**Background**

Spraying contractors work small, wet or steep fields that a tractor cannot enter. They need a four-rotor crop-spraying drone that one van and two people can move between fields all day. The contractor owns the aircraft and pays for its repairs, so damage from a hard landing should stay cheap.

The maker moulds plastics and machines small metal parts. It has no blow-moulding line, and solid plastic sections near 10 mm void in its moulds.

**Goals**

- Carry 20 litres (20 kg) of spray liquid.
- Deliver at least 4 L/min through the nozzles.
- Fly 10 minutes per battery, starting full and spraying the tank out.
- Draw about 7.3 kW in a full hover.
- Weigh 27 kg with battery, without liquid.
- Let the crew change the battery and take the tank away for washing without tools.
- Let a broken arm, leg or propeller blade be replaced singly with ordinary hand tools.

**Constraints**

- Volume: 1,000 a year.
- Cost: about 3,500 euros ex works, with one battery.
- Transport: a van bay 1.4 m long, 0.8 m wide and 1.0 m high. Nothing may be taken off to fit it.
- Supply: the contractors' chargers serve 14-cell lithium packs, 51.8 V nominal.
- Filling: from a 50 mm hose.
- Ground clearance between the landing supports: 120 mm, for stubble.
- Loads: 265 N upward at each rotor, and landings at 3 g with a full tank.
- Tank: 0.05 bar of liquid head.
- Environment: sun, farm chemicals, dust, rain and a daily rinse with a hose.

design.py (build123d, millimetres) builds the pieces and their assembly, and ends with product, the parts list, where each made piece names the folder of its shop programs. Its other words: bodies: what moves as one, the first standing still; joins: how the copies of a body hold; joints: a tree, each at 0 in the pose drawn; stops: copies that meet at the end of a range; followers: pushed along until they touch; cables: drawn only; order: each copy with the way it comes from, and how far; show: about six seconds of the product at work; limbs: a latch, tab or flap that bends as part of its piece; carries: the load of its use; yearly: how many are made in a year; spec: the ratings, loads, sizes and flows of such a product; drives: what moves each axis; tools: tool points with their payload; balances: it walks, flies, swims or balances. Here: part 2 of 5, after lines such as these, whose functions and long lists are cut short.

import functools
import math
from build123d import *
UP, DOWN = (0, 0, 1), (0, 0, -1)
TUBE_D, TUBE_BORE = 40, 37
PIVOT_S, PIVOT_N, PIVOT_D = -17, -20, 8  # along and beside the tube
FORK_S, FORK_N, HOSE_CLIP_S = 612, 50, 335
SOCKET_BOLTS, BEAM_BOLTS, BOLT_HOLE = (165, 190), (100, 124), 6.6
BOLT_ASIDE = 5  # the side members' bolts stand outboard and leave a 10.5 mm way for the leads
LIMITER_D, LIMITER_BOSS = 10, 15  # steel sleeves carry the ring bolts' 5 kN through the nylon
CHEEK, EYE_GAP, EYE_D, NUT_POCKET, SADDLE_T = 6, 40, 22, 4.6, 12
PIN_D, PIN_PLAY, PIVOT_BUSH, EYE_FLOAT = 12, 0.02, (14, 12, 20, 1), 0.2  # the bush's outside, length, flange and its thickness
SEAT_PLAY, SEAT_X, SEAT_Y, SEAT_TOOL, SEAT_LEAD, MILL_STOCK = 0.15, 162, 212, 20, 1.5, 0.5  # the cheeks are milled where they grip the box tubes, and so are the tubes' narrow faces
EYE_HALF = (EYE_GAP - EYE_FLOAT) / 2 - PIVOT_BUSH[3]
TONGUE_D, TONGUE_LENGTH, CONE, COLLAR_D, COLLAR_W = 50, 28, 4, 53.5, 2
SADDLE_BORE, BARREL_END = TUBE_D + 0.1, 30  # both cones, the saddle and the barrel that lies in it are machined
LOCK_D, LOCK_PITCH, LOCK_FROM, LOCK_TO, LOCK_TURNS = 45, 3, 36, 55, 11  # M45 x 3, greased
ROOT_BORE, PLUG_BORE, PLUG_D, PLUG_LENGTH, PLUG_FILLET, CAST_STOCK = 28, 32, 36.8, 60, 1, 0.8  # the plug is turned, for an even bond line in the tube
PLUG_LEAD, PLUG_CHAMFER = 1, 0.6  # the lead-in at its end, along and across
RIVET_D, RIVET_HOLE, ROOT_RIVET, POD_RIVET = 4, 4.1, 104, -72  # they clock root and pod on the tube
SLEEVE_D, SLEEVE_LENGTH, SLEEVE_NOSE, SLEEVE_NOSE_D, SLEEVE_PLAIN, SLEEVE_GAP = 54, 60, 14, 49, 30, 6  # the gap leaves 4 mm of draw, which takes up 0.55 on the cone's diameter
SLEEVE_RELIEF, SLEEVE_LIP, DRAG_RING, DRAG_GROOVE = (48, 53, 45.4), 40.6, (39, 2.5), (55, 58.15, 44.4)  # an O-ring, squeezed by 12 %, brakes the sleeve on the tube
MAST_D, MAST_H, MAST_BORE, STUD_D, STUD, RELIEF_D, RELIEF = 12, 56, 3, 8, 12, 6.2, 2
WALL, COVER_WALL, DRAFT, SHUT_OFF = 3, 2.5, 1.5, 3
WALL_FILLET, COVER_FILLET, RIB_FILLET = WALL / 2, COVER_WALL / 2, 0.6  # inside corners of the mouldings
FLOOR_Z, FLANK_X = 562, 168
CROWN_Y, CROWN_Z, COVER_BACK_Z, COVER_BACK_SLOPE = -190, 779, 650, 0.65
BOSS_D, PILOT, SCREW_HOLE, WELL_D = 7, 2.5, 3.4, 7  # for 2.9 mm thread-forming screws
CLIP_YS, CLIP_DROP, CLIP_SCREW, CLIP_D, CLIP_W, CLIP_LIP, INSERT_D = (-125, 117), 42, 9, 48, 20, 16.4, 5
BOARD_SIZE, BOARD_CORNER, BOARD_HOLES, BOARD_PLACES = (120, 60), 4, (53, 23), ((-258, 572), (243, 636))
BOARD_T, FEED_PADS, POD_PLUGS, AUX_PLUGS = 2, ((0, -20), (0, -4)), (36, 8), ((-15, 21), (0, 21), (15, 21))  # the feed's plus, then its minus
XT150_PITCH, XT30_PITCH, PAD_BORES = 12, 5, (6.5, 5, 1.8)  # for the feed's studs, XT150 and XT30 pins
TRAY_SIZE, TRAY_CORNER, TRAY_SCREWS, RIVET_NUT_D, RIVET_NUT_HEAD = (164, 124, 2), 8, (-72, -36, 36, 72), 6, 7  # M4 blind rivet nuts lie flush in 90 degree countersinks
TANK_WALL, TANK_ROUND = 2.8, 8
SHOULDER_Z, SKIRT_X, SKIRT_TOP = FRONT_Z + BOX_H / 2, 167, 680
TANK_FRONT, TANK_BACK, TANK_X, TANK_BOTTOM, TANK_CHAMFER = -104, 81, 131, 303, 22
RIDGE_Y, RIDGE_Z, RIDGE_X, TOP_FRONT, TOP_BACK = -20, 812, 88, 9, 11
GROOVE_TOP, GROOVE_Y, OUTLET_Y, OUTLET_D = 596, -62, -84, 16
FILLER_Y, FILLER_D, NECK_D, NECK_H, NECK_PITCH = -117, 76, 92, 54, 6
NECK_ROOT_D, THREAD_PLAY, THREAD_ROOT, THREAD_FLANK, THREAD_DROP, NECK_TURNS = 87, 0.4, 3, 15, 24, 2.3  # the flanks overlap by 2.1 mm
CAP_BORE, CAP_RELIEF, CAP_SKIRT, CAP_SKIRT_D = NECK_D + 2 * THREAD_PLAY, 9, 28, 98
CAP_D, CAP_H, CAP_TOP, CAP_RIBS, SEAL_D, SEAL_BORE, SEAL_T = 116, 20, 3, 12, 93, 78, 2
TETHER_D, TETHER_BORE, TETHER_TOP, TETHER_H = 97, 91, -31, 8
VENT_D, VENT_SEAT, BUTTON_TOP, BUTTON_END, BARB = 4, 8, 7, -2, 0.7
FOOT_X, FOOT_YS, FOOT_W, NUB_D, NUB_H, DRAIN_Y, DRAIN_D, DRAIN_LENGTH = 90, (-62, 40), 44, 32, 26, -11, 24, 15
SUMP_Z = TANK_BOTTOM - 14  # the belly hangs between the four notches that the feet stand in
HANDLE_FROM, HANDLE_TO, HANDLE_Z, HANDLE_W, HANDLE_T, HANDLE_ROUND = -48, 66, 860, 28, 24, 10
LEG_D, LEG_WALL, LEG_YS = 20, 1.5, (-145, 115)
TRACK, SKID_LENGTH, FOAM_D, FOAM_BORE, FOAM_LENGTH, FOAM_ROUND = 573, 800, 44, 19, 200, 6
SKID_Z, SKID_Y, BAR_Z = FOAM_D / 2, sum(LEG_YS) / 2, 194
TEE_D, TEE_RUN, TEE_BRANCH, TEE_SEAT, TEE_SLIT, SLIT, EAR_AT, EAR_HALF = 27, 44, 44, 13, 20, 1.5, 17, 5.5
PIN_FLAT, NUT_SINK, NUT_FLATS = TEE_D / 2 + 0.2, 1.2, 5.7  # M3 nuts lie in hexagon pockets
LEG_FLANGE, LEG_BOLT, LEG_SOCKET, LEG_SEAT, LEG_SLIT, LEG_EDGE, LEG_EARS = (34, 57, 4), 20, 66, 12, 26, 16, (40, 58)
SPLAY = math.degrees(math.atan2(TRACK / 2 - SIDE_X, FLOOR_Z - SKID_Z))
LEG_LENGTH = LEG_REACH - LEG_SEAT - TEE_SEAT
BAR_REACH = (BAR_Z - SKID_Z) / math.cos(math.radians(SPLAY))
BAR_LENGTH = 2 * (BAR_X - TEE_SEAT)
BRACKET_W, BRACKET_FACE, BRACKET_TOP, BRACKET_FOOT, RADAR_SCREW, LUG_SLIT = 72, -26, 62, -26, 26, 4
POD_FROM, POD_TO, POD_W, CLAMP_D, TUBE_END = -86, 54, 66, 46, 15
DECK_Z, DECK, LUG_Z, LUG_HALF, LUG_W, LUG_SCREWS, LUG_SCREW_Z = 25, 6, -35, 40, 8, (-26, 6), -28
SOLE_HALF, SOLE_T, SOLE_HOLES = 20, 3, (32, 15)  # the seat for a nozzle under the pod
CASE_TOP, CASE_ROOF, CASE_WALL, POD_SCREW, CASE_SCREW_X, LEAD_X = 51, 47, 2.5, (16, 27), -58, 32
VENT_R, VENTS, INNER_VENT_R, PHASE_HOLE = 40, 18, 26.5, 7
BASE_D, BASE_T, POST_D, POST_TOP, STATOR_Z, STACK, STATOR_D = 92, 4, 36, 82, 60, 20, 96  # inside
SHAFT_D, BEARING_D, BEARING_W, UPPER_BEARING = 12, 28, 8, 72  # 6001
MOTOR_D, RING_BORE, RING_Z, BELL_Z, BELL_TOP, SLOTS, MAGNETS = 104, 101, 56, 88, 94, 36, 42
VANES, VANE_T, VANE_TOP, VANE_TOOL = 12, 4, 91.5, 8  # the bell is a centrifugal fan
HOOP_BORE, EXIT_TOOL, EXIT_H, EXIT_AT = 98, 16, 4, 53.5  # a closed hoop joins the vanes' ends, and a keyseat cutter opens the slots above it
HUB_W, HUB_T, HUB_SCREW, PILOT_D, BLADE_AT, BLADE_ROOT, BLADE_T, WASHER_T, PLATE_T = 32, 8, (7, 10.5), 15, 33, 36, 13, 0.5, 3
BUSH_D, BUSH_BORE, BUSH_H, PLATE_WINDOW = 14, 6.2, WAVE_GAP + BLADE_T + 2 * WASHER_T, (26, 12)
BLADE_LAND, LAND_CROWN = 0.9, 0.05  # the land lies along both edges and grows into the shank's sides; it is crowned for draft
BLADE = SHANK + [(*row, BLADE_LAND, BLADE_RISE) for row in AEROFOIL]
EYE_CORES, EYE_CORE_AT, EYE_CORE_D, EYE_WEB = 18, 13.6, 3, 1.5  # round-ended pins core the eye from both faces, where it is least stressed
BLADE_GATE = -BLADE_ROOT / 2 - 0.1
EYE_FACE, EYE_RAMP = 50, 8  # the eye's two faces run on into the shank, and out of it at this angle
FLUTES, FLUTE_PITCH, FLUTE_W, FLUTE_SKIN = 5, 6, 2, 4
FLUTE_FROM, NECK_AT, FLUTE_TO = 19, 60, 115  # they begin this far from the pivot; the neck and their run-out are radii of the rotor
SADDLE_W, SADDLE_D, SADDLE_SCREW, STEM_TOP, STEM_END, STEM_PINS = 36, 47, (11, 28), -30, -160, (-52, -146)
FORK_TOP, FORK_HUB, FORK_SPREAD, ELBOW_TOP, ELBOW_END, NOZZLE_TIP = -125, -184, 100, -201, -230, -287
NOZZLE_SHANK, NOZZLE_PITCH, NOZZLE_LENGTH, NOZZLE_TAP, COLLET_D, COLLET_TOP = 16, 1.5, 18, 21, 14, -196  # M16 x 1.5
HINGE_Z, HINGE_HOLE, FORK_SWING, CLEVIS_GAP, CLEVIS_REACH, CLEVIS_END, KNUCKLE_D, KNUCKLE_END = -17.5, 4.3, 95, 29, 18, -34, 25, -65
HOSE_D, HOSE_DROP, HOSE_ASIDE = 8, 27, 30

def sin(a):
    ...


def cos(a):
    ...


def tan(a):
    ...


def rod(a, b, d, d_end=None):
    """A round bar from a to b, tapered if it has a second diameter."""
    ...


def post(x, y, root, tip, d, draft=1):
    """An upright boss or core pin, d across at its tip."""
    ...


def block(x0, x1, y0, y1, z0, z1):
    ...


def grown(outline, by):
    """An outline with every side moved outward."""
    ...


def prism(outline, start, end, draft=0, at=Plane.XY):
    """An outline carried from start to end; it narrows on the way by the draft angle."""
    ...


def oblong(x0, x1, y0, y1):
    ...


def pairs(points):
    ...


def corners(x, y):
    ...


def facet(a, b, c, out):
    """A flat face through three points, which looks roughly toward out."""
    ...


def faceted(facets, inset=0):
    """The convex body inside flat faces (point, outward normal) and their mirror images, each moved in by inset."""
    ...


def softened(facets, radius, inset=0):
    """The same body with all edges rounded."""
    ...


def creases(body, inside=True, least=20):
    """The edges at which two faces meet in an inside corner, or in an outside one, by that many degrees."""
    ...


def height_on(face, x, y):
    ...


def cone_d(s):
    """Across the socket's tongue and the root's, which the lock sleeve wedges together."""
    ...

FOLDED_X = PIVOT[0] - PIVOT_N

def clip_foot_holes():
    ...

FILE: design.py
def make_arm_clip():
    """The C that a folded arm snaps into, with its foot on the flank; each jaw springs 1.6 mm. The origin is on the folded tube's axis."""
    foot = FLANK_X - FOLDED_X
    with BuildPart() as clip:
        for way in (1, -1):
            add(rod((0, 0, 0), (0, way * CLIP_W / 2, 0), CLIP_D, CLIP_D - 0.4))
            add(prism([(foot + 1, -CLIP_DROP - 18), (-18, -8), (-20, 8), (foot + 1, -CLIP_DROP + 18)], 0, way * 2, 2, Plane.XZ))
            add(prism(oblong(foot - 1, foot + 3.57, -CLIP_DROP - 20, -CLIP_DROP + 20), 0, way * 14, 0.55, Plane.XZ))
        split(bisect_by=Plane.YZ.offset(foot))
        add([rod((0, 0, 0), (0, way * (CLIP_W / 2 + 1), 0), TUBE_D + 0.1, TUBE_D + 0.4) for way in (1, -1)], mode=Mode.SUBTRACT)
        add([prism([(0, -CLIP_LIP), (40, -CLIP_LIP - 10), (40, CLIP_LIP + 10), (0, CLIP_LIP)], 0, way * (CLIP_W / 2 + 1), -1, Plane.XZ) for way in (1, -1)], mode=Mode.SUBTRACT)
        add(clip_foot_holes(), mode=Mode.SUBTRACT)
    return clip.part


def make_tray():
    """Carries the flight controller, power module and both receivers on the front beam"""
    with BuildPart() as tray:
        with BuildSketch():
            RectangleRounded(*TRAY_SIZE[:2], TRAY_CORNER)
            with Locations(*((x, 0) for x in TRAY_SCREWS)):
                Circle(4.5 / 2, mode=Mode.SUBTRACT)
        extrude(amount=TRAY_SIZE[2])
    return tray.part


def make_power_board():
    pins = lambda plugs, pitch: [(x + way * pitch / 2, y) for x, y in plugs for way in (1, -1)]
    with BuildPart() as board:
        with BuildSketch():
            RectangleRounded(*BOARD_SIZE, BOARD_CORNER)
            with Locations(*corners(*BOARD_HOLES)):
                Circle(3.2 / 2, mode=Mode.SUBTRACT)
            for spots, d in zip((FEED_PADS, pins(pairs([POD_PLUGS]), XT150_PITCH), pins(AUX_PLUGS, XT30_PITCH)), PAD_BORES):
                with Locations(*spots):
                    Circle(d / 2, mode=Mode.SUBTRACT)
        extrude(amount=BOARD_T)
    return board.part


def make_antenna_post():
    """An M8 stud at each end, and a bore for the lead."""
    stud = [(STUD_D / 2 - 0.8, -STUD), (STUD_D / 2, 0.8 - STUD), (STUD_D / 2, -RELIEF), (RELIEF_D / 2, -RELIEF), (RELIEF_D / 2, 0), (MAST_D / 2, 0)]
    with BuildPart() as mast:
        with BuildSketch(Plane.XZ):
            Polygon((MAST_BORE / 2, -STUD), *stud, *((r, MAST_H - z) for r, z in reversed(stud)), (MAST_BORE / 2, MAST_H + STUD), align=None)
        revolve()
    return mast.part


# ---------------------------------------------------------------- Tank

TANK_TOP = ((0, RIDGE_Y, RIDGE_Z), (0, -sin(TOP_FRONT), cos(TOP_FRONT)))
TANK_TAIL = ((0, RIDGE_Y, RIDGE_Z), (0, sin(TOP_BACK), cos(TOP_BACK)))
TANK_SIDE = facet((SKIRT_X, 0, SKIRT_TOP), (SKIRT_X, 50, SKIRT_TOP), (RIDGE_X, 0, RIDGE_Z), (1, 0, 0))
TANK_OVERHANG = ((0, TANK_FRONT, COVER_BACK_Z), (0, -1, -COVER_BACK_SLOPE))
FILLER = Plane((0, FILLER_Y, height_on(TANK_TOP, 0, FILLER_Y)), x_dir=(1, 0, 0), z_dir=TANK_TOP[1])
FEET = pairs((FOOT_X, y) for y in FOOT_YS)
# Bevelled panels in the sides, beside the filler and beside the handle: face, the outline's first axis, outline, depth
TANK_PANELS = [(TANK_SIDE, (0, 1, 0), [(-87, 24), (68, 28), (64, 122), (-32, 138), (-126, 106)], 7),
               (TANK_TOP, (1, 0, 0), [(57, -136), (91, -132), (80, -10), (50, -10), (57, -60)], 3), (TANK_TAIL, (1, 0, 0), [(24, 10), (80, 10), (87, 82), (24, 82)], 3)]


@functools.cache
def tank_form(inset=0):
    d = tan(DRAFT)
    back = ((0, TANK_BACK, SKIRT_TOP), (0, 1, -d))
    shoulder = [((0, 0, SHOULDER_Z), (0, 0, -1)), ((SKIRT_X, 0, SKIRT_TOP), (1, 0, -d)), TANK_SIDE, TANK_TOP, TANK_TAIL, back, ((0, TANK_BACK, SKIRT_TOP), (0, 1, 0.06))]
    brow = shoulder + [TANK_OVERHANG, ((0, -186, 776), (0.16, -1, 0.2))]
    lower = [((0, 0, SUMP_Z), (0, 0, -1)), ((0, 0, SKIRT_TOP), (0, 0, 1)), ((TANK_X, 0, SHOULDER_Z), (1, 0, -d)), ((0, TANK_FRONT + 2, SHOULDER_Z), (0, -1, -d)), ((0, TANK_BACK - 3, SHOULDER_Z), (0, 1, -d)),
             ((TANK_X - TANK_CHAMFER, TANK_FRONT + 2, SHOULDER_Z), (1, -1, -1.4 * d)), ((TANK_X - TANK_CHAMFER, TANK_BACK - 3, SHOULDER_Z), (1, 1, -1.4 * d))]
    body = [softened(facets, TANK_ROUND, inset) for facets in (brow, lower, shoulder + [((0, TANK_FRONT, COVER_BACK_Z), (0, -1, -d))])]
    for x, y in FEET:
        reach = FOOT_W + 7  # from the notch's middle, which lies just inside the tank's corner
        u, v = (middle + math.copysign(FOOT_W / 2, middle) for middle in (x, y))
        notch = prism(grown(oblong(u - reach, u + reach, v - reach, v + reach), inset), SUMP_Z - 20, TANK_BOTTOM + inset, 3)
        body[1] -= notch.fillet(4 + inset, notch.edges())
        nub = post(x, y, TANK_BOTTOM + 12, TANK_BOTTOM - NUB_H + inset, NUB_D - 2 * inset)
        body.append(nub.fillet(TANK_ROUND - inset, nub.edges().sort_by(Axis.Z)[:1]))
        if inset:
            body.append(rod((x, y, TANK_BOTTOM + 0.8), (x, y, TANK_BOTTOM + inset + 0.3), NUB_D - 2 * inset - 0.4, NUB_D - 2))
    groove = softened([((0, 0, GROOVE_TOP), UP), ((0, GROOVE_Y, GROOVE_TOP), (0, 1, tan(1))), ((20, GROOVE_Y, GROOVE_TOP), (68, 42, 80 * tan(1))), ((0, -130, 0), (0, -1, 0)), ((0, 0, TANK_BOTTOM - 40), DOWN)], 5, -inset)
    panels = [prism(grown(outline, 4 + inset * tan(12.5)), 2 - inset, -depth - inset, 65, Plane(point, x_dir=across, z_dir=normal)) for (point, normal), across, outline, depth in TANK_PANELS]
    return body[0] + body[1:] - groove - panels - [panel.mirror(Plane.YZ) for panel in panels]


def make_tank(moulded=False):
    with BuildPart() as tank:
        add(tank_form())
        add(tank_form(TANK_WALL), mode=Mode.SUBTRACT)
        if not moulded:
            with BuildSketch(FILLER):
                Circle(FILLER_D / 2)
            extrude(amount=2 * TANK_WALL, both=True, mode=Mode.SUBTRACT)
            add([post(0, OUTLET_Y, GROOVE_TOP - 1, GROOVE_TOP + 6, OUTLET_D, 0), post(0, DRAIN_Y, SUMP_Z - 1, SUMP_Z + 6, DRAIN_D, 0)], mode=Mode.SUBTRACT)
    return tank.part


def thread_ridge(root, crest, z, turns):
    """A right-hand trapezoidal thread that starts at height z on +x."""
    sunk = root + math.copysign(0.3, root - crest)
    half = lambda r: THREAD_ROOT / 2 - (r - root) * math.copysign(tan(THREAD_FLANK), crest - root)
    with BuildPart() as ridge:
        with BuildLine():
            Helix(NECK_PITCH, NECK_PITCH * turns, root, center=(0, 0, z))
        with BuildSketch(Plane.XZ):
            Polygon(*((r, z + way * half(r)) for r, way in ((sunk, -1), (crest, -1), (crest, 1), (sunk, 1))), align=None)
        sweep(is_frenet=True)
    return ridge.part


def make_filler_neck():
    """Spin-welded on the tank, with a moulded 92 x 6 thread; a piece of its own"""
    r, spigot = NECK_ROOT_D / 2, FILLER_D / 2
    with BuildPart() as neck:
        with BuildSketch(Plane.XZ):
            Polygon((spigot - 2.4, -3), (spigot - 0.2, -3), (spigot - 0.1, 0), (NECK_D / 2 + 4, 0), (NECK_D / 2 + 3.95, 3), (r, 3), (r, NECK_H), (r - 2.7, NECK_H), (r - 3.3, 3), (spigot - 2.3, 3), align=None)
        revolve()
        add(thread_ridge(r, NECK_D / 2, NECK_H - THREAD_DROP, NECK_TURNS))
    return neck.part


CAP_CORE, CAP_LEAD_IN = NECK_ROOT_D + 2 * THREAD_PLAY, 2.4
CAP_THREAD_Z = -0.8 * SEAL_T - THREAD_DROP - THREAD_ROOT + (CAP_BORE - NECK_ROOT_D) / 2 * tan(THREAD_FLANK) - 0.02  # drawn up under the neck's thread


def make_filler_cap(moulded=False):
    """z = 0 lies on the seal. The thread is cut after moulding"""
    r, rim, band = CAP_SKIRT_D / 2, CAP_TOP - CAP_H, CAP_D / 2
    bore = [((CAP_CORE - 0.8) / 2, -CAP_SKIRT), ((CAP_CORE - 1.4) / 2, 0)] if moulded else [(CAP_BORE / 2, -CAP_SKIRT), (CAP_BORE / 2, 0)]
    with BuildPart() as cap:
        with BuildSketch(Plane.XZ):
            Polygon((VENT_SEAT / 2, 0), (VENT_SEAT / 2, CAP_TOP), (band - 5, CAP_TOP), (band - 1.5, CAP_TOP - 3), (band - 1, rim), (band - 3.4, rim), (band - 3.9, CAP_TOP - 4.2), (band - 5.6, 0),
                    (r + 0.3, 0), (r, -CAP_SKIRT), *bore, align=None)
        revolve()
        if not moulded:
            turns = [thread_ridge(CAP_BORE / 2, CAP_CORE / 2, CAP_THREAD_Z + k * NECK_PITCH, 1) for k in range(-1, 4)]
            add([turn & block(-r, r, -r, r, -CAP_SKIRT, -CAP_RELIEF) for turn in turns])
            for z, inward in ((-CAP_SKIRT, 1), (-CAP_RELIEF, -1)):  # both ends of the thread are chamfered
                add(rod((0, 0, z), (0, 0, z + inward * 2 * CAP_LEAD_IN), CAP_CORE + 2 * CAP_LEAD_IN, CAP_CORE - 2 * CAP_LEAD_IN), mode=Mode.SUBTRACT)
        # Grip pads round the band, raised ring and spokes on the top
        with PolarLocations(band - 1.2, CAP_RIBS):
            add(prism([(-1.6, -8), (0.4, -7), (1.8, -4), (1.8, 4), (0.4, 7), (-1.6, 8)], rim, CAP_TOP - 3.5, 1))
        add(rod((0, 0, CAP_TOP), (0, 0, CAP_TOP + 1), CAP_D - 14, CAP_D - 15) - rod((0, 0, CAP_TOP), (0, 0, CAP_TOP + 1), CAP_D - 21, CAP_D - 20))
        with PolarLocations(32, 6, start_angle=0):
            add(prism(oblong(-16, 16, -1.2, 1.2), CAP_TOP, CAP_TOP + 0.9, 20))
    return cap.part


def make_cap_seal():
    return ring(SEAL_D, SEAL_BORE, 0, SEAL_T)


def make_cap_strap():
    """The button that holds the vent valve, and its strap to a ring that lies loosely round the neck."""
    z, r, stem, low = CAP_TOP + 1, CAP_D / 2, VENT_SEAT / 2 + 0.05, TETHER_TOP - TETHER_H
    with BuildPart() as strap:
        with BuildSketch(Plane.YZ):
            Polygon((0, z), (0, z + 2), (3 - r, z + 2), (-r - 4, z - 4), (-r - 4, low + 8), (4 - r, low), (-TETHER_D / 2 + 2, low), (-TETHER_D / 2 + 2, low + 2), (4.8 - r, low + 2), (-r - 2, low + 8.8), (-r - 2, z - 5), (3.8 - r, z), align=None)
        extrude(amount=7, both=True)
        add(ring(TETHER_D, TETHER_BORE, low, TETHER_TOP))
        with BuildSketch(Plane.XZ):
            Polygon((0, BUTTON_END), (stem - 0.4, BUTTON_END), (stem + BARB, -0.4), (stem + BARB, 0), (stem, 0), (stem, CAP_TOP), (14, CAP_TOP), (13, BUTTON_TOP - 0.5), (stem, BUTTON_TOP), (0, BUTTON_TOP), align=None)
        revolve()
        Hole(VENT_D / 2)
    return strap.part


def handle_form(inset=0):
    """A rounded arch that stands on the tank's roof."""
    outside = [(HANDLE_FROM - 8, 780), (HANDLE_FROM + 2, HANDLE_Z), (HANDLE_TO - 2, HANDLE_Z - 4), (HANDLE_TO + 2, 780)]
    eye = [(HANDLE_FROM + 16, 770), (HANDLE_FROM + 25, HANDLE_Z - HANDLE_T), (HANDLE_TO - 25, HANDLE_Z - HANDLE_T - 2), (HANDLE_TO - 21, 770)]
    with BuildPart() as arch:
        with BuildSketch(Plane.YZ):
            for outline, by, radius, mode in ((outside, -inset, 16 - inset, Mode.ADD), (eye, inset, 7 + inset, Mode.SUBTRACT)):
                with BuildSketch(mode=Mode.PRIVATE) as part:
                    Polygon(*grown(outline, by), align=None)
                    fillet(part.vertices().sort_by(Axis.Y)[-2:], radius)
                add(part.sketch, mode=mode)
        extrude(amount=HANDLE_W / 2 - inset, both=True)
        fillet([edge for edge in arch.edges() if abs(edge.center().X) > 1 and edge.center().Z > 790], HANDLE_ROUND - inset)
        add(faceted([TANK_TOP, TANK_TAIL], -inset), mode=Mode.SUBTRACT)
    return arch.part


def make_tank_handle():
    """Hollow and closed, and welded on the tank by its two flat soles; a piece of its own"""
    with BuildPart() as handle:
        add(handle_form())
        add(handle_form(TANK_WALL), mode=Mode.SUBTRACT)
    return handle.part


def make_tank_foot():
    """A rubber boot on one of the tank's four nubs; z = 0 at the tank's bottom."""
    with BuildPart() as foot:
        with BuildSketch():
            RectangleRounded(FOOT_W, FOOT_W, 12)
        extrude(amount=-NUB_H - 8, taper=3)
        add(post(0, 0, 1, -NUB_H, NUB_D - 2), mode=Mode.SUBTRACT)
    return foot.part


# ---------------------------------------------------------------- Landing gear

def leg_tube(length):
    with BuildPart() as tube:
        with BuildSketch():
            Circle(LEG_D / 2)
            Circle(LEG_D / 2 - LEG_WALL, mode=Mode.SUBTRACT)
        extrude(amount=length)
    return tube.part


LEG_PIN, SKID_CHAMFER = BAR_REACH - TEE_SEAT, 0.4
SKID_PINS = [SKID_LENGTH / 2 + y - SKID_Y for y in LEG_YS]


def make_leg():
    with BuildPart() as leg:
        add(leg_tube(LEG_LENGTH))
        with Locations(Plane.XZ):
            with Locations((0, LEG_PIN)):
                Hole(SCREW_HOLE / 2)
    return leg.part


def make_skid():
    with BuildPart() as skid:
        add(leg_tube(SKID_LENGTH))
        chamfer(skid.edges().filter_by(GeomType.CIRCLE), SKID_CHAMFER)
        with Locations(Plane.XZ):
            with Locations(*((0, z) for z in SKID_PINS)):
                Hole(SCREW_HOLE / 2)
    return skid.part


def make_crossbar():
    return leg_tube(BAR_LENGTH)


def make_skid_sleeve():
    with BuildPart() as sleeve:
        with BuildSketch():
            Circle(FOAM_D / 2)
            Circle(FOAM_BORE / 2, mode=Mode.SUBTRACT)
        extrude(amount=FOAM_LENGTH)
        fillet(sleeve.edges().filter_by(GeomType.CIRCLE).group_by(SortBy.RADIUS)[-1], FOAM_ROUND)
    return sleeve.part


def clamp_ear(a, b):
    """A lug across a slit in the XZ plane, from a to b there."""
    with BuildPart() as ear:
        with BuildSketch(Plane.XZ):
            SlotCenterPoint(((a[0] + b[0]) / 2, (a[1] + b[1]) / 2), b, 10)
        extrude(amount=EAR_HALF, both=True, taper=2)
    return ear.part


def pin_boss(z):
    """Flats for a screw that passes through a tube along y."""
    return [rod((0, 0, z), (0, way * PIN_FLAT, z), 10.6, 9.6) for way in (1, -1)]


def nut_pocket(seat):
    """Keeps an M3 nut from turning; seat is the nut's place."""
    with BuildPart() as pocket:
        with BuildSketch():
            RegularPolygon(NUT_FLATS / 2, 6, major_radius=False)
        extrude(amount=NUT_SINK + 1)
    return seat * pocket.part


def nut_seat(face):
    """Of a nut that is sunk in a face so far along -y."""
    return Pos(0, NUT_SINK - face, 0) * Rot(90, 0, 0)


def tee_body(lean):
    """The run lies along x; the branch rises along z, turned by lean about y, and has two lugs for clamp screws."""
    turn, ear_z = Rot(0, lean, 0), TEE_BRANCH - 6
    return [rod((-TEE_RUN / 2, 0, 0), (TEE_RUN / 2, 0, 0), TEE_D), turn * rod((0, 0, 0), (0, 0, TEE_BRANCH), TEE_D - 0.4), turn * clamp_ear((-EAR_AT, ear_z), (EAR_AT, ear_z)), *pin_boss(0)]


def tee_bores(lean, reach=TEE_RUN):
    turn = Rot(0, lean, 0)
    neck = [] if lean else [rod((0, 0, 0), (0, 0, TEE_SEAT), LEG_D - 2 * LEG_WALL)]
    return [rod((-reach, 0, 0), (reach, 0, 0), LEG_D + 0.1), turn * rod((0, 0, 0 if lean else TEE_SEAT), (0, 0, reach), LEG_D), *neck]

def tee_screw_holes(lean):
    places = [(Location(), PIN_FLAT), *((Rot(0, lean, 0) * Pos(x, 0, TEE_BRANCH - 6), EAR_HALF) for x in (EAR_AT, -EAR_AT))]
    return [room for place, face in places for room in (place * rod((0, -20, 0), (0, 20, 0), SCREW_HOLE), nut_pocket(place * nut_seat(face)))]


def make_skid_tee():
    with BuildPart() as tee:
        add(tee_body(0))
        add([*tee_bores(0), *tee_screw_holes(0), block(-30, 30, -SLIT / 2, SLIT / 2, TEE_BRANCH - TEE_SLIT, TEE_BRANCH)], mode=Mode.SUBTRACT)
    return tee.part


def bar_tee_half(side):
    """One of the two shells that clamp a crossbar to its leg; split"""
    end = lambda x: (x * cos(SPLAY) + TEE_BRANCH * sin(SPLAY), TEE_BRANCH * cos(SPLAY) - x * sin(SPLAY))
    outline = [(-TEE_RUN / 2, -20), (TEE_RUN / 2, -20), (TEE_RUN / 2, 15), (40, 15), end(30), end(-35), (-TEE_RUN / 2, 15)]
    with BuildPart() as shell:
        add(tee_body(SPLAY))
        add(prism(outline, -side * SLIT / 2, -side * 15, 1, Plane.XZ), mode=Mode.INTERSECT)
        add(tee_bores(SPLAY) + tee_screw_holes(SPLAY), mode=Mode.SUBTRACT)
    return shell.part


def make_bar_tee_a():
    return bar_tee_half(1)


def make_bar_tee_b():
    return bar_tee_half(-1)


def socket_core():
    """Along the leg's axis. The tube's seat is drilled to size afterwards."""
    return [rod((0, 0, -LEG_SOCKET), (0, 0, -LEG_SEAT), LEG_D - 0.2, LEG_D - 1.3), rod((0, 0, -LEG_SEAT), (0, 0, 5), LEG_D - 1.3, LEG_D - 1.7)]


def make_leg_socket(moulded=False):
    """z = 0 lies on the housing's floor; the leg leaves toward +x."""
    turn, (w, length, t) = Rot(0, -SPLAY, 0), LEG_FLANGE
    with BuildPart() as socket:
        add(turn * rod((0, 0, 10), (0, 0, -LEG_SOCKET), TEE_D))
        split(bisect_by=Plane.XY, keep=Keep.BOTTOM)
        for way in (1, -1):
            flange = prism([(-w / 2, 0), (w / 2, 0), (w / 2 - 3, way * 24), (BOLT_ASIDE + 5, way * length / 2), (BOLT_ASIDE - 7, way * length / 2), (3 - w / 2, way * 16)], 0, -t - 1)
            add(flange.split(Plane((0, way * (LEG_BOLT - 3), -t), z_dir=(0, -way * sin(0.55), cos(0.55)))))
        add([turn * clamp_ear((4, -z), (EAR_AT, -z)) for z in LEG_EARS])
        add([turn * room for room in (*socket_core(), block(0, 30, -SLIT / 2, SLIT / 2, -LEG_SOCKET, -LEG_SLIT), block(-40, -LEG_EDGE, -40, 40, -20, 20))], mode=Mode.SUBTRACT)
        add([turn * rod((EAR_AT, -10, -z), (EAR_AT, 10, -z), SCREW_HOLE) for z in LEG_EARS], mode=Mode.SUBTRACT)
        add([nut_pocket(turn * Pos(EAR_AT, 0, -z) * nut_seat(EAR_HALF)) for z in LEG_EARS], mode=Mode.SUBTRACT)
        if not moulded:
            add([turn * rod((0, 0, -LEG_SOCKET), (0, 0, -LEG_SEAT), LEG_D), turn * rod((0, 0, -LEG_SEAT), (0, 0, 3 - LEG_SEAT), LEG_D, LEG_D / 2)], mode=Mode.SUBTRACT)
            with Locations((BOLT_ASIDE, LEG_BOLT), (BOLT_ASIDE, -LEG_BOLT)):
                Hole(LIMITER_D / 2, 2 * t)
    return socket.part


RADAR_HOLES, BRACKET_LUG = corners(RADAR_SCREW, 0)[:2], (19, 5)
RADAR_SCREW_Z, TERRAIN_SCREW_Y = (24, 52), -38


def bracket_section():
    """In the plane across the crossbar: the clamp with its two lugs, the upright plate and the foot."""
    with BuildSketch() as section:
        Circle(TEE_D / 2)
        Polygon(*oblong(0, BRACKET_LUG[0] + 5, -BRACKET_LUG[1], BRACKET_LUG[1]), align=None)
        Polygon(*oblong(BRACKET_FACE, 0, -1.5, 1.5), align=None)
        Polygon(*oblong(BRACKET_FACE, BRACKET_FACE + 3, BRACKET_FOOT, BRACKET_TOP), align=None)
        Polygon(*oblong(TERRAIN_SCREW_Y - 7, BRACKET_FACE + 3, BRACKET_FOOT, BRACKET_FOOT + 3), align=None)
        with Locations(*((BRACKET_LUG[0] + way * (NUT_FLATS + 2.15) / 2, -BRACKET_LUG[1]) for way in (1, -1))):
            Rectangle(2.15, 2 * NUT_SINK)  # two lips keep the nuts from turning
        Circle(LEG_D / 2, mode=Mode.SUBTRACT)
    return section.sketch


def make_radar_bracket():
    with BuildPart() as bracket:
        with BuildSketch(Plane.YZ):
            add(bracket_section())
        extrude(amount=BRACKET_W / 2, both=True)
        add(block(-BRACKET_W, BRACKET_W, 0, 30, -LUG_SLIT / 2, LUG_SLIT / 2), mode=Mode.SUBTRACT)
        for x, _ in RADAR_HOLES:
            add([rod((x, BRACKET_FACE - 1, z), (x, BRACKET_FACE + 4, z), SCREW_HOLE) for z in RADAR_SCREW_Z], mode=Mode.SUBTRACT)
            add(post(x, TERRAIN_SCREW_Y, BRACKET_FOOT - 1, BRACKET_FOOT + 4, SCREW_HOLE, 0), mode=Mode.SUBTRACT)
            add(post(x, BRACKET_LUG[0], -8, 8, SCREW_HOLE, 0), mode=Mode.SUBTRACT)
    return bracket.part


# ---------------------------------------------------------------- Arm: x runs out along the tube from the socket's face

def make_arm_root(cast=False):
    """Bonded and riveted into the carbon tube. Its eye hangs on the pivot, its tongue faces the socket's, its thread takes the lock sleeve."""
    stock, half = CAST_STOCK * cast, EYE_HALF + MILL_STOCK * cast
    r, thread, plug, end = TUBE_D / 2, LOCK_D / 2 + stock, PLUG_D / 2 + stock, LOCK_TO + PLUG_LENGTH
    crest = [(LOCK_FROM - 2.5, r), (LOCK_FROM + stock, thread), (LOCK_TO - 2.5 - stock, thread), (LOCK_TO, r)]
    with BuildPart() as root:
        with BuildSketch() as section:
            Polygon((PIVOT_S, ROOT_BORE / 2), (PIVOT_S, r), *crest, (LOCK_TO + stock, plug), (end - PLUG_LEAD, plug), (end, plug - PLUG_CHAMFER), (end, PLUG_BORE / 2), (LOCK_TO + 10, ROOT_BORE / 2), align=None)
            fillet(section.vertices().sort_by_distance((LOCK_TO + stock, plug))[0], PLUG_FILLET)
        revolve(axis=Axis.X)
        add(post(PIVOT_S, PIVOT_N, -half, half, EYE_D, 0))
        web = prism([(PIVOT_S, PIVOT_N - 10), (0, PIVOT_N), (0, -14), (PIVOT_S, -14)], -12, 12)
        tongue = rod((SLEEVE_GAP, 0, 0), (TONGUE_LENGTH, 0, 0), cone_d(SLEEVE_GAP) + 2 * stock, cone_d(TONGUE_LENGTH) + 2 * stock).split(Plane.XZ.offset(8))
        pad = [rod((PIVOT_S, 0, 0), (BARREL_END, 0, 0), TUBE_D + 2 * MILL_STOCK).split(Plane.ZX)] if cast else []
        add([piece - rod((PIVOT_S, 0, 0), (end, 0, 0), ROOT_BORE + 3) for piece in (web, tongue, *pad)])
        if not cast:
            for spot, d in (((PIVOT_S, PIVOT_N), PIVOT_BUSH[0]), ((ROOT_RIVET, 0), RIVET_HOLE)):
                with Locations(spot):
                    Hole(d / 2)
    return root.part


def sleeve_cone():
    """Diameters along the lock sleeve's bore: lead-in, cone and the plain length before the thread."""
    bore = lambda x: (cone_d(SLEEVE_GAP + x) + 0.06, x)
    return [(bore(0)[0] + 1.4, 0), bore(0.8), bore(TONGUE_LENGTH), (bore(TONGUE_LENGTH)[0], SLEEVE_PLAIN)]


def make_lock_sleeve():
    """Screws down over both tongues and wedges the root into the socket. Unscrewed, it slides on the tube. x = 0 at its mouth."""
    r, thread, lip = SLEEVE_D / 2, LOCK_D / 2, SLEEVE_LIP / 2
    with BuildPart() as sleeve:
        with BuildSketch():
            Polygon((0, r - 0.5), (0.5, r), (SLEEVE_LENGTH - SLEEVE_NOSE, r), (SLEEVE_LENGTH, SLEEVE_NOSE_D / 2), (SLEEVE_LENGTH, lip), (SLEEVE_RELIEF[1], lip), (SLEEVE_RELIEF[1], thread), (SLEEVE_PLAIN, thread),
                    *((x, d / 2) for d, x in reversed(sleeve_cone())), align=None)
        revolve(axis=Axis.X)
        add([rod((start, 0, 0), (end, 0, 0), d) for start, end, d in (SLEEVE_RELIEF, DRAG_GROOVE)], mode=Mode.SUBTRACT)
    return sleeve.part


def make_hose_clip():
    """A ring that grips the tube, with an eye for the hose."""
    with BuildPart() as clip:
        for z, d in ((0, TUBE_D + 5), (-HOSE_DROP, HOSE_D + 4.6)):
            add([rod((0, 0, z), (way * 4, 0, z), d, d - 0.2) for way in (1, -1)])
        add([rod((-5, 0, 0), (5, 0, 0), TUBE_D - 1), rod((-5, 0, -HOSE_DROP), (5, 0, -HOSE_DROP), HOSE_D + 0.4)], mode=Mode.SUBTRACT)
    return clip.part


SADDLE_HOLES, SADDLE_GAP, FLANGE_T, SADDLE_RIB = corners(*SADDLE_SCREW), 0.5, 3.5, 2


def saddle():
    """Half a clamp above the tube's axis."""
    half = SADDLE_W / 2
    with BuildPart() as part:
        add(rod((-half, 0, 0), (half, 0, 0), SADDLE_D))
        add(prism(oblong(-half, half, -40, 40), SADDLE_GAP, 30, DRAFT), mode=Mode.INTERSECT)
        add(prism(oblong(-half, half, -SADDLE_SCREW[1] - 5, SADDLE_SCREW[1] + 5), SADDLE_GAP, SADDLE_GAP + FLANGE_T, DRAFT))
        add(rod((-half - 1, 0, 0), (half + 1, 0, 0), TUBE_D), mode=Mode.SUBTRACT)
        with Locations(*SADDLE_HOLES):
            Hole(SCREW_HOLE / 2)
    return part.part


SADDLE_NUTS = [Pos(x, y, SADDLE_GAP + FLANGE_T) for x, y in SADDLE_HOLES]


def make_clamp_cap():
    with BuildPart() as cap:
        add(saddle())
        hoop = ring(SADDLE_D + 2 * SADDLE_RIB, TUBE_D + 1, -SADDLE_W, SADDLE_W).rotate(Axis.Y, 90)
        add([hoop & prism(oblong(x - 1.3, x + 1.3, -40, 40), SADDLE_GAP + 1, 30, 1) for x in (SADDLE_W / 2 - 2, 2 - SADDLE_W / 2)])
        add([seat * post(0, 0, 0, NUT_SINK, 9) - nut_pocket(seat) for seat in SADDLE_NUTS])
    return cap.part


ROOF_Z = HINGE_Z + (KNUCKLE_D / 2 + CLEVIS_REACH * sin(FORK_SWING - 90)) / cos(FORK_SWING - 90)


def clevis_pocket():
    """Its web stops the fork when it hangs, its roof when it is turned up."""
    web = FORK_N - KNUCKLE_D / 2
    pocket = prism([(web - 0.6, ROOF_Z), (FORK_N + 60, ROOF_Z), (FORK_N + 60, CLEVIS_END), (web, CLEVIS_END), (web, CLEVIS_END + 4)], -CLEVIS_GAP / 2, CLEVIS_GAP / 2, at=Plane.YZ)
    return pocket.fillet(WALL_FILLET, creases(pocket, inside=False).filter_by_position(Axis.Y, 0, FORK_N + 30).filter_by_position(Axis.Z, CLEVIS_END + 1, 0))


def make_fork_bracket():
    """The lower half of the clamp, with the clevis that the fork hangs in beside the tube."""
    half, top, web = SADDLE_W / 2, -SADDLE_GAP, FORK_N - KNUCKLE_D / 2
    with BuildPart() as bracket:
        add(saddle().mirror(Plane.XY))
        add(prism(oblong(-half, half, SADDLE_SCREW[1] + 3, web - 2), top, top - FLANGE_T, DRAFT))
        add(prism([(web - 4.8, top), (FORK_N + CLEVIS_REACH, top), (FORK_N + CLEVIS_REACH - 0.6, STEM_TOP), (FORK_N, CLEVIS_END), (web - 4, CLEVIS_END)], -half, half, at=Plane.YZ))
        fillet(creases(bracket.part).filter_by(Axis.X), WALL_FILLET)
        # A gusset leads a knock on the fork from the stop into the saddle
        add(prism(oblong(-2, 2, 8, web - 1.5), top - 2, CLEVIS_END, 1) & prism([(8, top), (web, top), (web, CLEVIS_END), (web - 4, CLEVIS_END), (8, -TUBE_D / 2)], -5, 5, at=Plane.YZ))
        add(rod((-half, 0, 0), (half, 0, 0), TUBE_D), mode=Mode.SUBTRACT)
        fillet([edge for edge in creases(bracket.part) if 1 < abs(edge.center().X) < 3], RIB_FILLET)
        add([clevis_pocket(), rod((-half, FORK_N, HINGE_Z), (half, FORK_N, HINGE_Z), HINGE_HOLE)], mode=Mode.SUBTRACT)
    return bracket.part


def knuckle_bore():
    d = KNUCKLE_D - 6.8
    return [post(0, 0, KNUCKLE_END, STEM_TOP, LEG_D + 0.1, 0), post(0, 0, STEM_TOP, HINGE_Z, d), Pos(0, 0, HINGE_Z) * Solid.make_sphere(d / 2, angle1=0)]


def make_stem_knuckle():
    """Holds the stem, and turns stiffly in the clevis. Its hinge is"""
    with BuildPart() as knuckle:
        add([post(0, 0, KNUCKLE_END, HINGE_Z, KNUCKLE_D, 0), Pos(0, 0, HINGE_Z) * Solid.make_sphere(KNUCKLE_D / 2, angle1=0)])
        for way in (1, -1):
            add([rod((0, 0, z), (way * reach, 0, z), d + 0.6, d) for z, reach, d in ((HINGE_Z, CLEVIS_GAP / 2, 10), (STEM_PINS[0], PIN_FLAT, 9.6))])
        add(knuckle_bore() + [rod((-20, 0, z), (20, 0, z), d) for z, d in ((HINGE_Z, HINGE_HOLE), (STEM_PINS[0], SCREW_HOLE))], mode=Mode.SUBTRACT)
        add(nut_pocket(Pos(0, 0, STEM_PINS[0]) * Rot(0, 0, 90) * nut_seat(PIN_FLAT)), mode=Mode.SUBTRACT)
    return knuckle.part


def make_fork_stem():
    """z = 0 at its lower end."""
    with BuildPart() as stem:
        add(leg_tube(STEM_TOP - STEM_END))
        for plane, z in zip((Plane.YZ, Plane.XZ), STEM_PINS):
            with Locations(plane):
                with Locations((0, z - STEM_END)):
                    Hole(SCREW_HOLE / 2)
    return stem.part


FORK_DEPTH, FORK_W, FORK_CREST, ELBOW_D, FORK_BEVEL, FORK_BAND = 18, 18, -162, 22, 2.4, 34


def fork_underside(x):
    return FORK_CREST - FORK_DEPTH + (ELBOW_TOP - FORK_CREST) * abs(x) / FORK_SPREAD


def fork_wing(inset):
    slope = (FORK_CREST - ELBOW_TOP) / FORK_SPREAD
    lean = tan(1) if inset > 0 else -tan(1)
    sides = [((0, way * FORK_W / 2, FORK_CREST + 500), (slope * lean, way, lean)) for way in (1, -1)]
    sides += [((0, way * FORK_W / 2, FORK_CREST + 500 - FORK_BEVEL), (slope, way, 1)) for way in (1, -1)]
    return Pos(0, 0, -500) * faceted(sides + [((0, 0, FORK_CREST + 500), (slope, 0, 1)), ((FORK_SPREAD, 0, 0), (1, 0, 0)), ((0, 0, 200), (0, 0, -1))], inset)


def nozzle_cores():
    """Their tips taper where they enter the cavity; the holes are drilled out afterwards."""
    d, top = NOZZLE_SHANK - NOZZLE_PITCH - 0.8, ELBOW_TOP + 1
    return [post(x, 0, ELBOW_END, top, d, 0.55) + rod((x, 0, top), (x, 0, COLLET_TOP), d, d - 0.8) for x in (FORK_SPREAD, -FORK_SPREAD)]


def make_spray_fork(moulded=False):
    """A channel that is open below, with a socket for the stem and one for each nozzle."""
    under = prism([(-120, fork_underside(120)), (0, fork_underside(0)), (120, fork_underside(120)), (120, -400), (-120, -400)], -20, 20, at=Plane.XZ)
    with BuildPart() as fork:
        band = fork_wing(-1) & block(-FORK_BAND, FORK_BAND, -20, 20, -300, 0)
        add(fork_wing(0) + band - fork_wing(2.6) - under)
        fillet([edge for edge in creases(fork.part) if edge.length > FORK_SPREAD], COVER_FILLET)
        add([rod((0, 0, FORK_CREST - 2.5), (0, 0, z), TEE_D - 0.2, d) for z, d in ((FORK_TOP, TEE_D - 1.5), (FORK_HUB, TEE_D - 1))] + pin_boss(STEM_PINS[1]))
        for x in (FORK_SPREAD, -FORK_SPREAD):
            add([rod((x, 0, ELBOW_TOP + 1), (x, 0, ELBOW_END), ELBOW_D, ELBOW_D - 1), post(x, 0, ELBOW_TOP + 1, ELBOW_TOP + 4, ELBOW_D, 0) & fork_wing(1.3)])
        hollow = post(0, 0, FORK_HUB - 1, STEM_END - WALL, LEG_D)
        add([post(0, 0, STEM_END, FORK_TOP, LEG_D + 0.1, 0), hollow.fillet(WALL_FILLET, hollow.edges().group_by(Axis.Z)[-1]), rod((0, -20, STEM_PINS[1]), (0, 20, STEM_PINS[1]), SCREW_HOLE)], mode=Mode.SUBTRACT)
        add(nut_pocket(Pos(0, 0, STEM_PINS[1]) * nut_seat(PIN_FLAT)), mode=Mode.SUBTRACT)
        add(prism(oblong(-3.5, 3.5, FORK_TOP - 7, FORK_TOP - 1), LEG_D / 2 + 1.5, TEE_D / 2 + 6, 3, Plane.XZ))  # lug on the stem's socket
        add(nozzle_cores(), mode=Mode.SUBTRACT)
        if not moulded:
            add([post(x, 0, ELBOW_END, top, d, 0) for x in (FORK_SPREAD, -FORK_SPREAD) for d, top in ((NOZZLE_SHANK - NOZZLE_PITCH, COLLET_TOP), (NOZZLE_SHANK, ELBOW_END + NOZZLE_TAP))], mode=Mode.SUBTRACT)
    return fork.part


# ---------------------------------------------------------------- Motor pod: the origin is where the motor's axis meets the tube's

POD_HOLES = corners(*POD_SCREW)
CASE_HOLES = [(CASE_SCREW_X, POD_SCREW[1]), (CASE_SCREW_X, -POD_SCREW[1])]
LEAD_SLOT = (30, 20)
HUB_HOLES = corners(*HUB_SCREW)


def clamp_section():
    with BuildSketch() as section:
        Circle(CLAMP_D / 2)
        Polygon(*oblong(-POD_W / 2, POD_W / 2, DECK_Z - DECK, DECK_Z), align=None)
        Polygon(*oblong(-LUG_W, LUG_W, LUG_Z, 0), align=None)
        Polygon(*oblong(-SOLE_HALF, SOLE_HALF, LUG_Z, LUG_Z + SOLE_T), align=None)
        Circle(TUBE_D / 2, mode=Mode.SUBTRACT)
    return section.sketch


def make_pod_clamp():
    with BuildPart() as clamp:
        with BuildSketch(Plane.YZ.offset(POD_FROM)):
            add(clamp_section())
        extrude(amount=POD_TO - POD_FROM)
        add(block(POD_FROM, POD_TO, -LUG_SLIT / 2, LUG_SLIT / 2, LUG_Z, 0), mode=Mode.SUBTRACT)
        add([block(x0, x1, -SOLE_HALF, SOLE_HALF, LUG_Z - 1, -CLAMP_D / 2 - 0.5) for x0, x1 in ((POD_FROM, -LUG_HALF), (LUG_HALF, POD_TO))], mode=Mode.SUBTRACT)
        with BuildSketch(Plane.XY.offset(DECK_Z)):
            with Locations((LEAD_X, 0)):
                SlotOverall(*LEAD_SLOT)  # the leads rise here
        extrude(amount=-10, mode=Mode.SUBTRACT)
        add([post(x, y, DECK_Z - DECK, DECK_Z, d, 0) for holes, d in ((POD_HOLES, 4.5), (CASE_HOLES, 4)) for x, y in holes], mode=Mode.SUBTRACT)
        add([rod((x, 0, LUG_SCREW_Z), (x, way * 10, LUG_SCREW_Z), d) for x in LUG_SCREWS for way, d in ((1, 4.5), (-1, 4))], mode=Mode.SUBTRACT)
        add([post(x, y, LUG_Z, LUG_Z + SOLE_T, 4.5, 0) for x, y in corners(*SOLE_HOLES)], mode=Mode.SUBTRACT)
        add(rod((POD_RIVET, -CLAMP_D, 0), (POD_RIVET, CLAMP_D, 0), RIVET_HOLE), mode=Mode.SUBTRACT)
    return clamp.part


def case_form(inset):
    c = 5 - 0.6 * inset
    x0, x1, y = POD_FROM + inset, POD_TO - inset, POD_W / 2 - inset
    plan = lambda x: [(x0, c - y), (x0 + c, -y), (x - c, -y), (x, c - y), (x, y - c), (x - c, y), (x0 + c, y), (x0, y - c)]
    return prism(plan(x1), DECK_Z - bool(inset), CASE_ROOF - inset, 2) + prism(grown(plan(POD_FROM + 22 - inset), -3), CASE_ROOF - 6, CASE_TOP + 11 - inset, 4)


def case_screw_holes():
    return [rod((x, y, DECK_Z), (x, y, CASE_TOP), 4.5, 5.4) for x, y in POD_HOLES + CASE_HOLES]


BASE_VENTS = [(VENT_R * cos(360 * k / VENTS), VENT_R * sin(360 * k / VENTS)) for k in range(VENTS)]
INNER_VENTS = [(INNER_VENT_R * cos(a), INNER_VENT_R * sin(a)) for a in range(30, 360, 60)]  # under the windows between the stator's spokes
PHASE_HOLES = BASE_VENTS[VENTS // 2 - 1:VENTS // 2 + 2]


def case_windows():
    """For the shaft's screw, and one for each phase lead with its bullet plug."""
    return [post(0, 0, CASE_ROOF - 4, CASE_TOP, 23, 3), *(post(x, y, CASE_ROOF - 4, CASE_ROOF, PHASE_HOLE, 3) for x, y in PHASE_HOLES)]


def make_controller_case():
    """Covers the speed controller, and carries the motor on posts, so that air reaches the vents in its base."""
    with BuildPart() as case:
        add(case_form(0))
        add(prism(oblong(POD_FROM + 10, POD_TO - 22, -POD_W / 2 - 0.8, POD_W / 2 + 0.8), DECK_Z, DECK_Z + 11, 2))  # a ledge along each side
        add(case_form(CASE_WALL), mode=Mode.SUBTRACT)
        add([post(x, y, CASE_ROOF - 1, z, 8.5, 1.5) for x, y in POD_HOLES + CASE_HOLES for z in (DECK_Z, CASE_TOP)])
        add(post(0, 0, CASE_ROOF - 1, CASE_TOP, BEARING_D + 2, 3))
        add(case_screw_holes() + case_windows(), mode=Mode.SUBTRACT)
    return case.part


BOND_GAP, BEARING_SEAT = 0.08, BEARING_D - 0.02  # P7, as the aluminium grows when warm
BASE_VENT_D, LIP_D, BEARING_TOP = 8, 23, UPPER_BEARING + BEARING_W
SPACER_D, SPACER_BORE, SPACER_H = BEARING_D - 0.1, 24, UPPER_BEARING - CASE_TOP - BEARING_W
SHAFT_SPACER, BELL_BORE = (16, SHAFT_D + 0.1), 11.97  # an undersize reamer, for the press fit
SPACER_COLLAR = SPACER_BORE - 0.4, 1, 3  # across, from, to


def base_profile():
    top, post_r = CASE_TOP + BASE_T, (POST_D - BOND_GAP) / 2
    return [(BEARING_D / 2 + 0.5, CASE_TOP), (BASE_D / 2 - 1, CASE_TOP), (BASE_D / 2, CASE_TOP + 1), (BASE_D / 2, top), (34.5, top), (34.5, STATOR_Z - 1), (POST_D / 2 + 2, STATOR_Z - 1), (POST_D / 2 + 2, STATOR_Z), (post_r, STATOR_Z),
            (post_r, POST_TOP - 0.5), (POST_D / 2 - 0.5, POST_TOP), (LIP_D / 2, POST_TOP), (LIP_D / 2, BEARING_TOP), (BEARING_SEAT / 2, BEARING_TOP), (BEARING_SEAT / 2, CASE_TOP + 0.5)]


def make_motor_base():
    """The stator is bonded on its post; both bearings are pressed into its bore."""
    with BuildPart() as base:
        with BuildSketch(Plane.XZ):
            Polygon(*base_profile(), align=None)
        revolve()
        for spots, d in ((POD_HOLES, 4), (BASE_VENTS + INNER_VENTS, BASE_VENT_D)):
            with Locations(*spots):
                Hole(d / 2)
    return base.part


def ring(outside, bore, z0, z1):
    with BuildPart() as part:
        with BuildSketch(Plane.XY.offset(z0)):
            Circle(outside / 2)
            Circle(bore / 2, mode=Mode.SUBTRACT)
        extrude(amount=z1 - z0)
    return part.part


def make_bearing_spacer():
    return ring(SPACER_D, SPACER_BORE, 0, SPACER_H)


def make_shaft_spacer():
    """Its collar centres it in the bearing spacer until the shaft is pressed through."""
    with BuildPart() as spacer:
        add(ring(*SHAFT_SPACER, 0, SPACER_H))
        add(ring(SPACER_COLLAR[0], SHAFT_SPACER[0] - 1, *SPACER_COLLAR[1:]))
    return spacer.part


def bell_profile():
    r, spigot = MOTOR_D / 2, (RING_BORE - BOND_GAP) / 2
    return [(BELL_BORE / 2, BEARING_TOP), (8, BEARING_TOP), (8, BELL_Z - 4), (spigot - 0.4, BELL_Z - 4), (spigot, BELL_Z - 3.6), (spigot, BELL_Z), (r, BELL_Z), (r, BELL_TOP - 1.5), (r - 5, BELL_TOP), (BELL_BORE / 2, BELL_TOP)]


DUCT_ANGLE = 180 / VANES
DUCT_FROM = (VANE_T + VANE_TOOL) / 2 / sin(DUCT_ANGLE)
EXIT_HALF = EXIT_AT * tan(DUCT_ANGLE) - (VANE_T + EXIT_TOOL) / 2 / cos(DUCT_ANGLE)


def make_motor_bell():
    """The magnet ring is bonded all round the hoop at the ends of its vanes. Air is drawn up through the stator and thrown out of the slots above the ring."""
    with BuildPart() as bell:
        with BuildSketch(Plane.XZ):
            Polygon(*bell_profile(), align=None)
        revolve()
        with BuildSketch(mode=Mode.PRIVATE) as duct:
            apex = VANE_T / 2 / sin(DUCT_ANGLE)
            Polygon((apex, 0), *((apex + MOTOR_D / 2, way * MOTOR_D / 2 * tan(DUCT_ANGLE)) for way in (-1, 1)), align=None)
            Circle(HOOP_BORE / 2, mode=Mode.INTERSECT)
            fillet(duct.vertices().sort_by(Axis.X)[:3], VANE_TOOL / 2)
        with BuildSketch(Plane.XY.offset(VANE_TOP)):
            with PolarLocations(0, VANES):
                add(duct.sketch)
        extrude(amount=BEARING_TOP - VANE_TOP, mode=Mode.SUBTRACT)
        with BuildSketch(Plane.XY.offset(VANE_TOP)):
            with PolarLocations(EXIT_AT, VANES):
                SlotCenterToCenter(2 * EXIT_HALF, EXIT_TOOL, rotation=90)
        extrude(amount=-EXIT_H, mode=Mode.SUBTRACT)
        with Locations(*HUB_HOLES):
            Hole(4 / 2)
    return bell.part


SHAFT_END, SHAFT_HEAD, SHAFT_TAP, SHAFT_FIT = CASE_TOP + 0.3, 3, 18, 0.008  # k5


def shaft_profile():
    r, head, top, floor = (SHAFT_D + SHAFT_FIT) / 2, PILOT_D / 2 - 0.02, BELL_TOP + SHAFT_HEAD, SHAFT_END + SHAFT_TAP
    return [(4, SHAFT_END), (r - 0.4, SHAFT_END), (r, SHAFT_END + 0.4), (r, BELL_TOP), (head, BELL_TOP), (head, top - 0.5), (head - 0.5, top), (0, top),
            (0, floor + 6), (3.4, floor + 4.8), (3.4, floor), (4, floor)]


def make_motor_shaft():
    """Pressed into the bell; its head centres the propeller hub."""
    with BuildPart() as shaft:
        with BuildSketch(Plane.XZ):
            Polygon(*shaft_profile(), align=None)
        revolve()
    return shaft.part


HUB_LENGTH, HUB_STOP, HUB_WALL = 2 * BLADE_AT + HUB_W, BLADE_AT - BLADE_ROOT / 2 - 0.4, 3.6
GATE_ROOM = 1 - BLADE_GATE  # round each pivot, so that the vestige of the blade's gate swings clear of the wall


def make_propeller_hub():
    """Its two walls carry the top plate and stop the blades when they are folded."""
    with BuildPart() as hub:
        with BuildSketch():
            SlotOverall(HUB_LENGTH, HUB_W)
        extrude(amount=HUB_T)
        with BuildSketch(Plane.XY.offset(HUB_T)):
            with Locations(*corners(HUB_STOP - HUB_WALL / 2, 0)[:2]):
                Rectangle(HUB_WALL, HUB_W)
            with Locations(*corners(BLADE_AT, 0)[:2]):
                Circle(GATE_ROOM, mode=Mode.SUBTRACT)
        extrude(amount=BUSH_H)
        for spots, d in (([(0, 0)], PILOT_D), (HUB_HOLES, 4.5), (corners(BLADE_AT, 0)[:2], 6)):
            with Locations(*spots):
                Hole(d / 2)
    return hub.part


def make_hub_plate():
    with BuildPart() as plate:
        with BuildSketch():
            SlotOverall(HUB_LENGTH, HUB_W)
            SlotOverall(*PLATE_WINDOW, mode=Mode.SUBTRACT)
            with Locations(*corners(BLADE_AT, 0)[:2]):
                Circle(BOLT_HOLE / 2, mode=Mode.SUBTRACT)
        extrude(amount=PLATE_T)
    return plate.part


def make_blade_bush():
    return ring(BUSH_D, BUSH_BORE, 0, BUSH_H)


def blade_point(row, y, lift=0):
    return Vector(row[0] - BLADE_AT, y, y * tan(row[3]) + lift)


def blade_section(row):
    """A cambered section with a land at both edges."""
    _, lead, trail, angle, thick, land, rise = row
    camber, skins = 0.035 * (lead - trail) * min(angle / 8, 1), []
    for way in (1, -1):
        points = []
        for u, full in ((0, 0), (0.06, 0.55), (0.2, 0.93), (0.4, 1), (0.7, 0.66), (1, 0)):
            points.append(blade_point(row, lead + (trail - lead) * u, rise + 4 * camber * u * (1 - u) + way * (land + (thick - land) * full) / 2))
        skins.append(Edge.make_spline(points, parameters=[0, 0.12, 0.28, 0.46, 0.73, 1]))
    crowned = lambda a, b, way: Edge.make_spline([a, (a + b) / 2 + Vector(0, way * LAND_CROWN * land, 0), b])
    return Wire([skins[0], crowned(skins[0] @ 1, skins[1] @ 1, -1), skins[1], crowned(skins[1] @ 0, skins[0] @ 0, 1)])


@functools.cache
def blade_loft():
    return Solid.make_loft([blade_section(row) for row in BLADE])


@functools.cache
def shank_flutes():
    """The mould's round-edged fins. Each lies along the blade, leaves an even skin over it at the neck, and runs out in the underside."""
    fins, foot = [], -2 * BLADE_T
    for k in range(FLUTES):
        y = (k - (FLUTES - 1) / 2) * FLUTE_PITCH
        (_, top), (end, _) = ([point for point, _ in blade_loft().find_intersection_points(Axis((radius - BLADE_AT, y, foot), UP))] for radius in (NECK_AT, FLUTE_TO))
        start, floor = math.sqrt(FLUTE_FROM ** 2 - y ** 2), top - Vector(UP) * FLUTE_SKIN
        with BuildPart(mode=Mode.PRIVATE) as fin:
            with BuildSketch(Plane.XY.offset(foot)):
                SlotCenterPoint(((start + end.X) / 2 + FLUTE_PITCH, y), (start, y), FLUTE_W + 2 * (floor.Z - foot) * tan(1))
            extrude(amount=-2 * foot, taper=1)
            split(bisect_by=Plane(floor, z_dir=(end - floor).cross(Vector(0, 1, 0))), keep=Keep.BOTTOM)
            fillet(fin.faces().sort_by(Axis.Z)[-1].edges(), 0.4 * FLUTE_W)
        fins.append(fin.part)
    return fins


def eye_core():
    pin = rod((0, 0, EYE_WEB / 2), (0, 0, BLADE_T / 2 + 1), EYE_CORE_D, EYE_CORE_D + 0.3)
    return pin.fillet(1, pin.edges().sort_by(Axis.Z)[:1])


@functools.cache
def blade():
    """Turns anticlockwise; the origin is on its pivot. The eye has no groove. The shank leaves it flush with both faces, and tapers into the aerofoil."""
    with BuildPart() as part:
        add(blade_loft())
        add([rod((0, 0, way * BLADE_T / 2), (0, 0, way * BLADE_T), EYE_FACE, EYE_FACE + BLADE_T / tan(EYE_RAMP)) for way in (1, -1)], mode=Mode.SUBTRACT)
        add([rod((0, 0, 0), (0, 0, way * BLADE_T / 2), BLADE_ROOT, BLADE_ROOT - 0.3) for way in (1, -1)])
        add(shank_flutes(), mode=Mode.SUBTRACT)
        add(block(BLADE_GATE, BLADE_GATE + 2, -1.6, 1.6, -2.3, 2.3))  # land for the gate
        with PolarLocations(EYE_CORE_AT, EYE_CORES, start_angle=180 / EYE_CORES):
            add([eye_core(), mirror(eye_core(), about=Plane.XY, mode=Mode.PRIVATE)], mode=Mode.SUBTRACT)
        Hole((BUSH_D + 0.1) / 2)
    return part.part


def make_blade_ccw():
    return blade()


def make_blade_cw():
    with BuildPart() as part:
        add(mirror(blade(), about=Plane.XZ, mode=Mode.PRIVATE))
    return part.part


LAMP_SPIGOT, LAMP_LENGTH, LAMP_TAB = 6, 22, 35

def make_lamp_cover():
    """z = 0 lies on the clamp's end; its tab points to -y."""
    r, spigot = CLAMP_D / 2, TUBE_D / 2 - 0.05
    with BuildPart() as cover:
        with BuildSketch(Plane.XZ) as section:
            Polygon((spigot - 2, -LAMP_SPIGOT), (spigot - 0.2, -LAMP_SPIGOT), (spigot, 0), (r, 0), (r - 0.2, 3), (r - 1.5, 3), (r - 2.2, 14), (15, LAMP_LENGTH), (12.5, LAMP_LENGTH), (12, LAMP_LENGTH - 1.5), (0, LAMP_LENGTH - 1),
                    (0, LAMP_LENGTH - 3.5), (14, LAMP_LENGTH - 3.7), (spigot - 2.5, 13.5), align=None)
            for spots, radius in ((((14, LAMP_LENGTH - 3.7), (spigot - 2.5, 13.5)), COVER_FILLET), (((r - 1.5, 3), (12, LAMP_LENGTH - 1.5)), RIB_FILLET)):
                fillet([section.vertices().sort_by_distance(spot)[0] for spot in spots], radius)
            with Locations((spigot + RIB_FILLET, 0)):  # the spigot's root is rounded into the shoulder, clear of the clamp's edge
                Circle(RIB_FILLET, mode=Mode.SUBTRACT)
        revolve()
        with PolarLocations(r - 2, 8, start_angle=22.5):
            add(prism(oblong(-1, 1.7, -1.2, 1.2), 3, 13, 1.5))
        pocket = prism(oblong(-8, 8, 2 - LAMP_TAB, -10), 10, 2, 2)
        add(prism(oblong(-10, 10, -LAMP_TAB, -14), 0, 9, 2) - [rod((0, 0, 0), (0, 0, 9), CLAMP_D - 3, TUBE_D), pocket.fillet(RIB_FILLET, pocket.edges().filter_by_position(Axis.Z, 2, 9))])
    return cover.part


# ---------------------------------------------------------------- Bought parts

@functools.cache
def screw(d, length, head_d, head_h, key=0, domed=False):
    """The head stands on z = 0, the shank points to -z."""
    with BuildPart() as part:
        Cylinder(head_d / 2, head_h, align=(Align.CENTER, Align.CENTER, Align.MIN))
        fillet(part.edges().sort_by(Axis.Z)[-1], head_h * (0.8 if domed else 0.1))
        Cylinder(d / 2, length, align=(Align.CENTER, Align.CENTER, Align.MAX))
        with BuildSketch(Plane.XY.offset(head_h)):
            RegularPolygon((key or head_d / 3) / 2, 6, major_radius=False)
        extrude(amount=-head_h / 2, mode=Mode.SUBTRACT)
    return part.part


def cap_screw(d, length):
    return screw(d, length, *{3: (5.5, 3, 2.5), 4: (7, 4, 3), 6: (10, 6, 5)}[d])  # ISO 4762


def button_screw(d, length):
    return screw(d, length, *{3: (5.7, 1.65, 2), 4: (7.6, 2.2, 2.5), 6: (10.5, 3.3, 4), 8: (14, 4.4, 5)}[d], True)  # ISO 7380


def tapping_screw(length):
    return screw(2.9, length, 5.5, 2.4, 0, True)
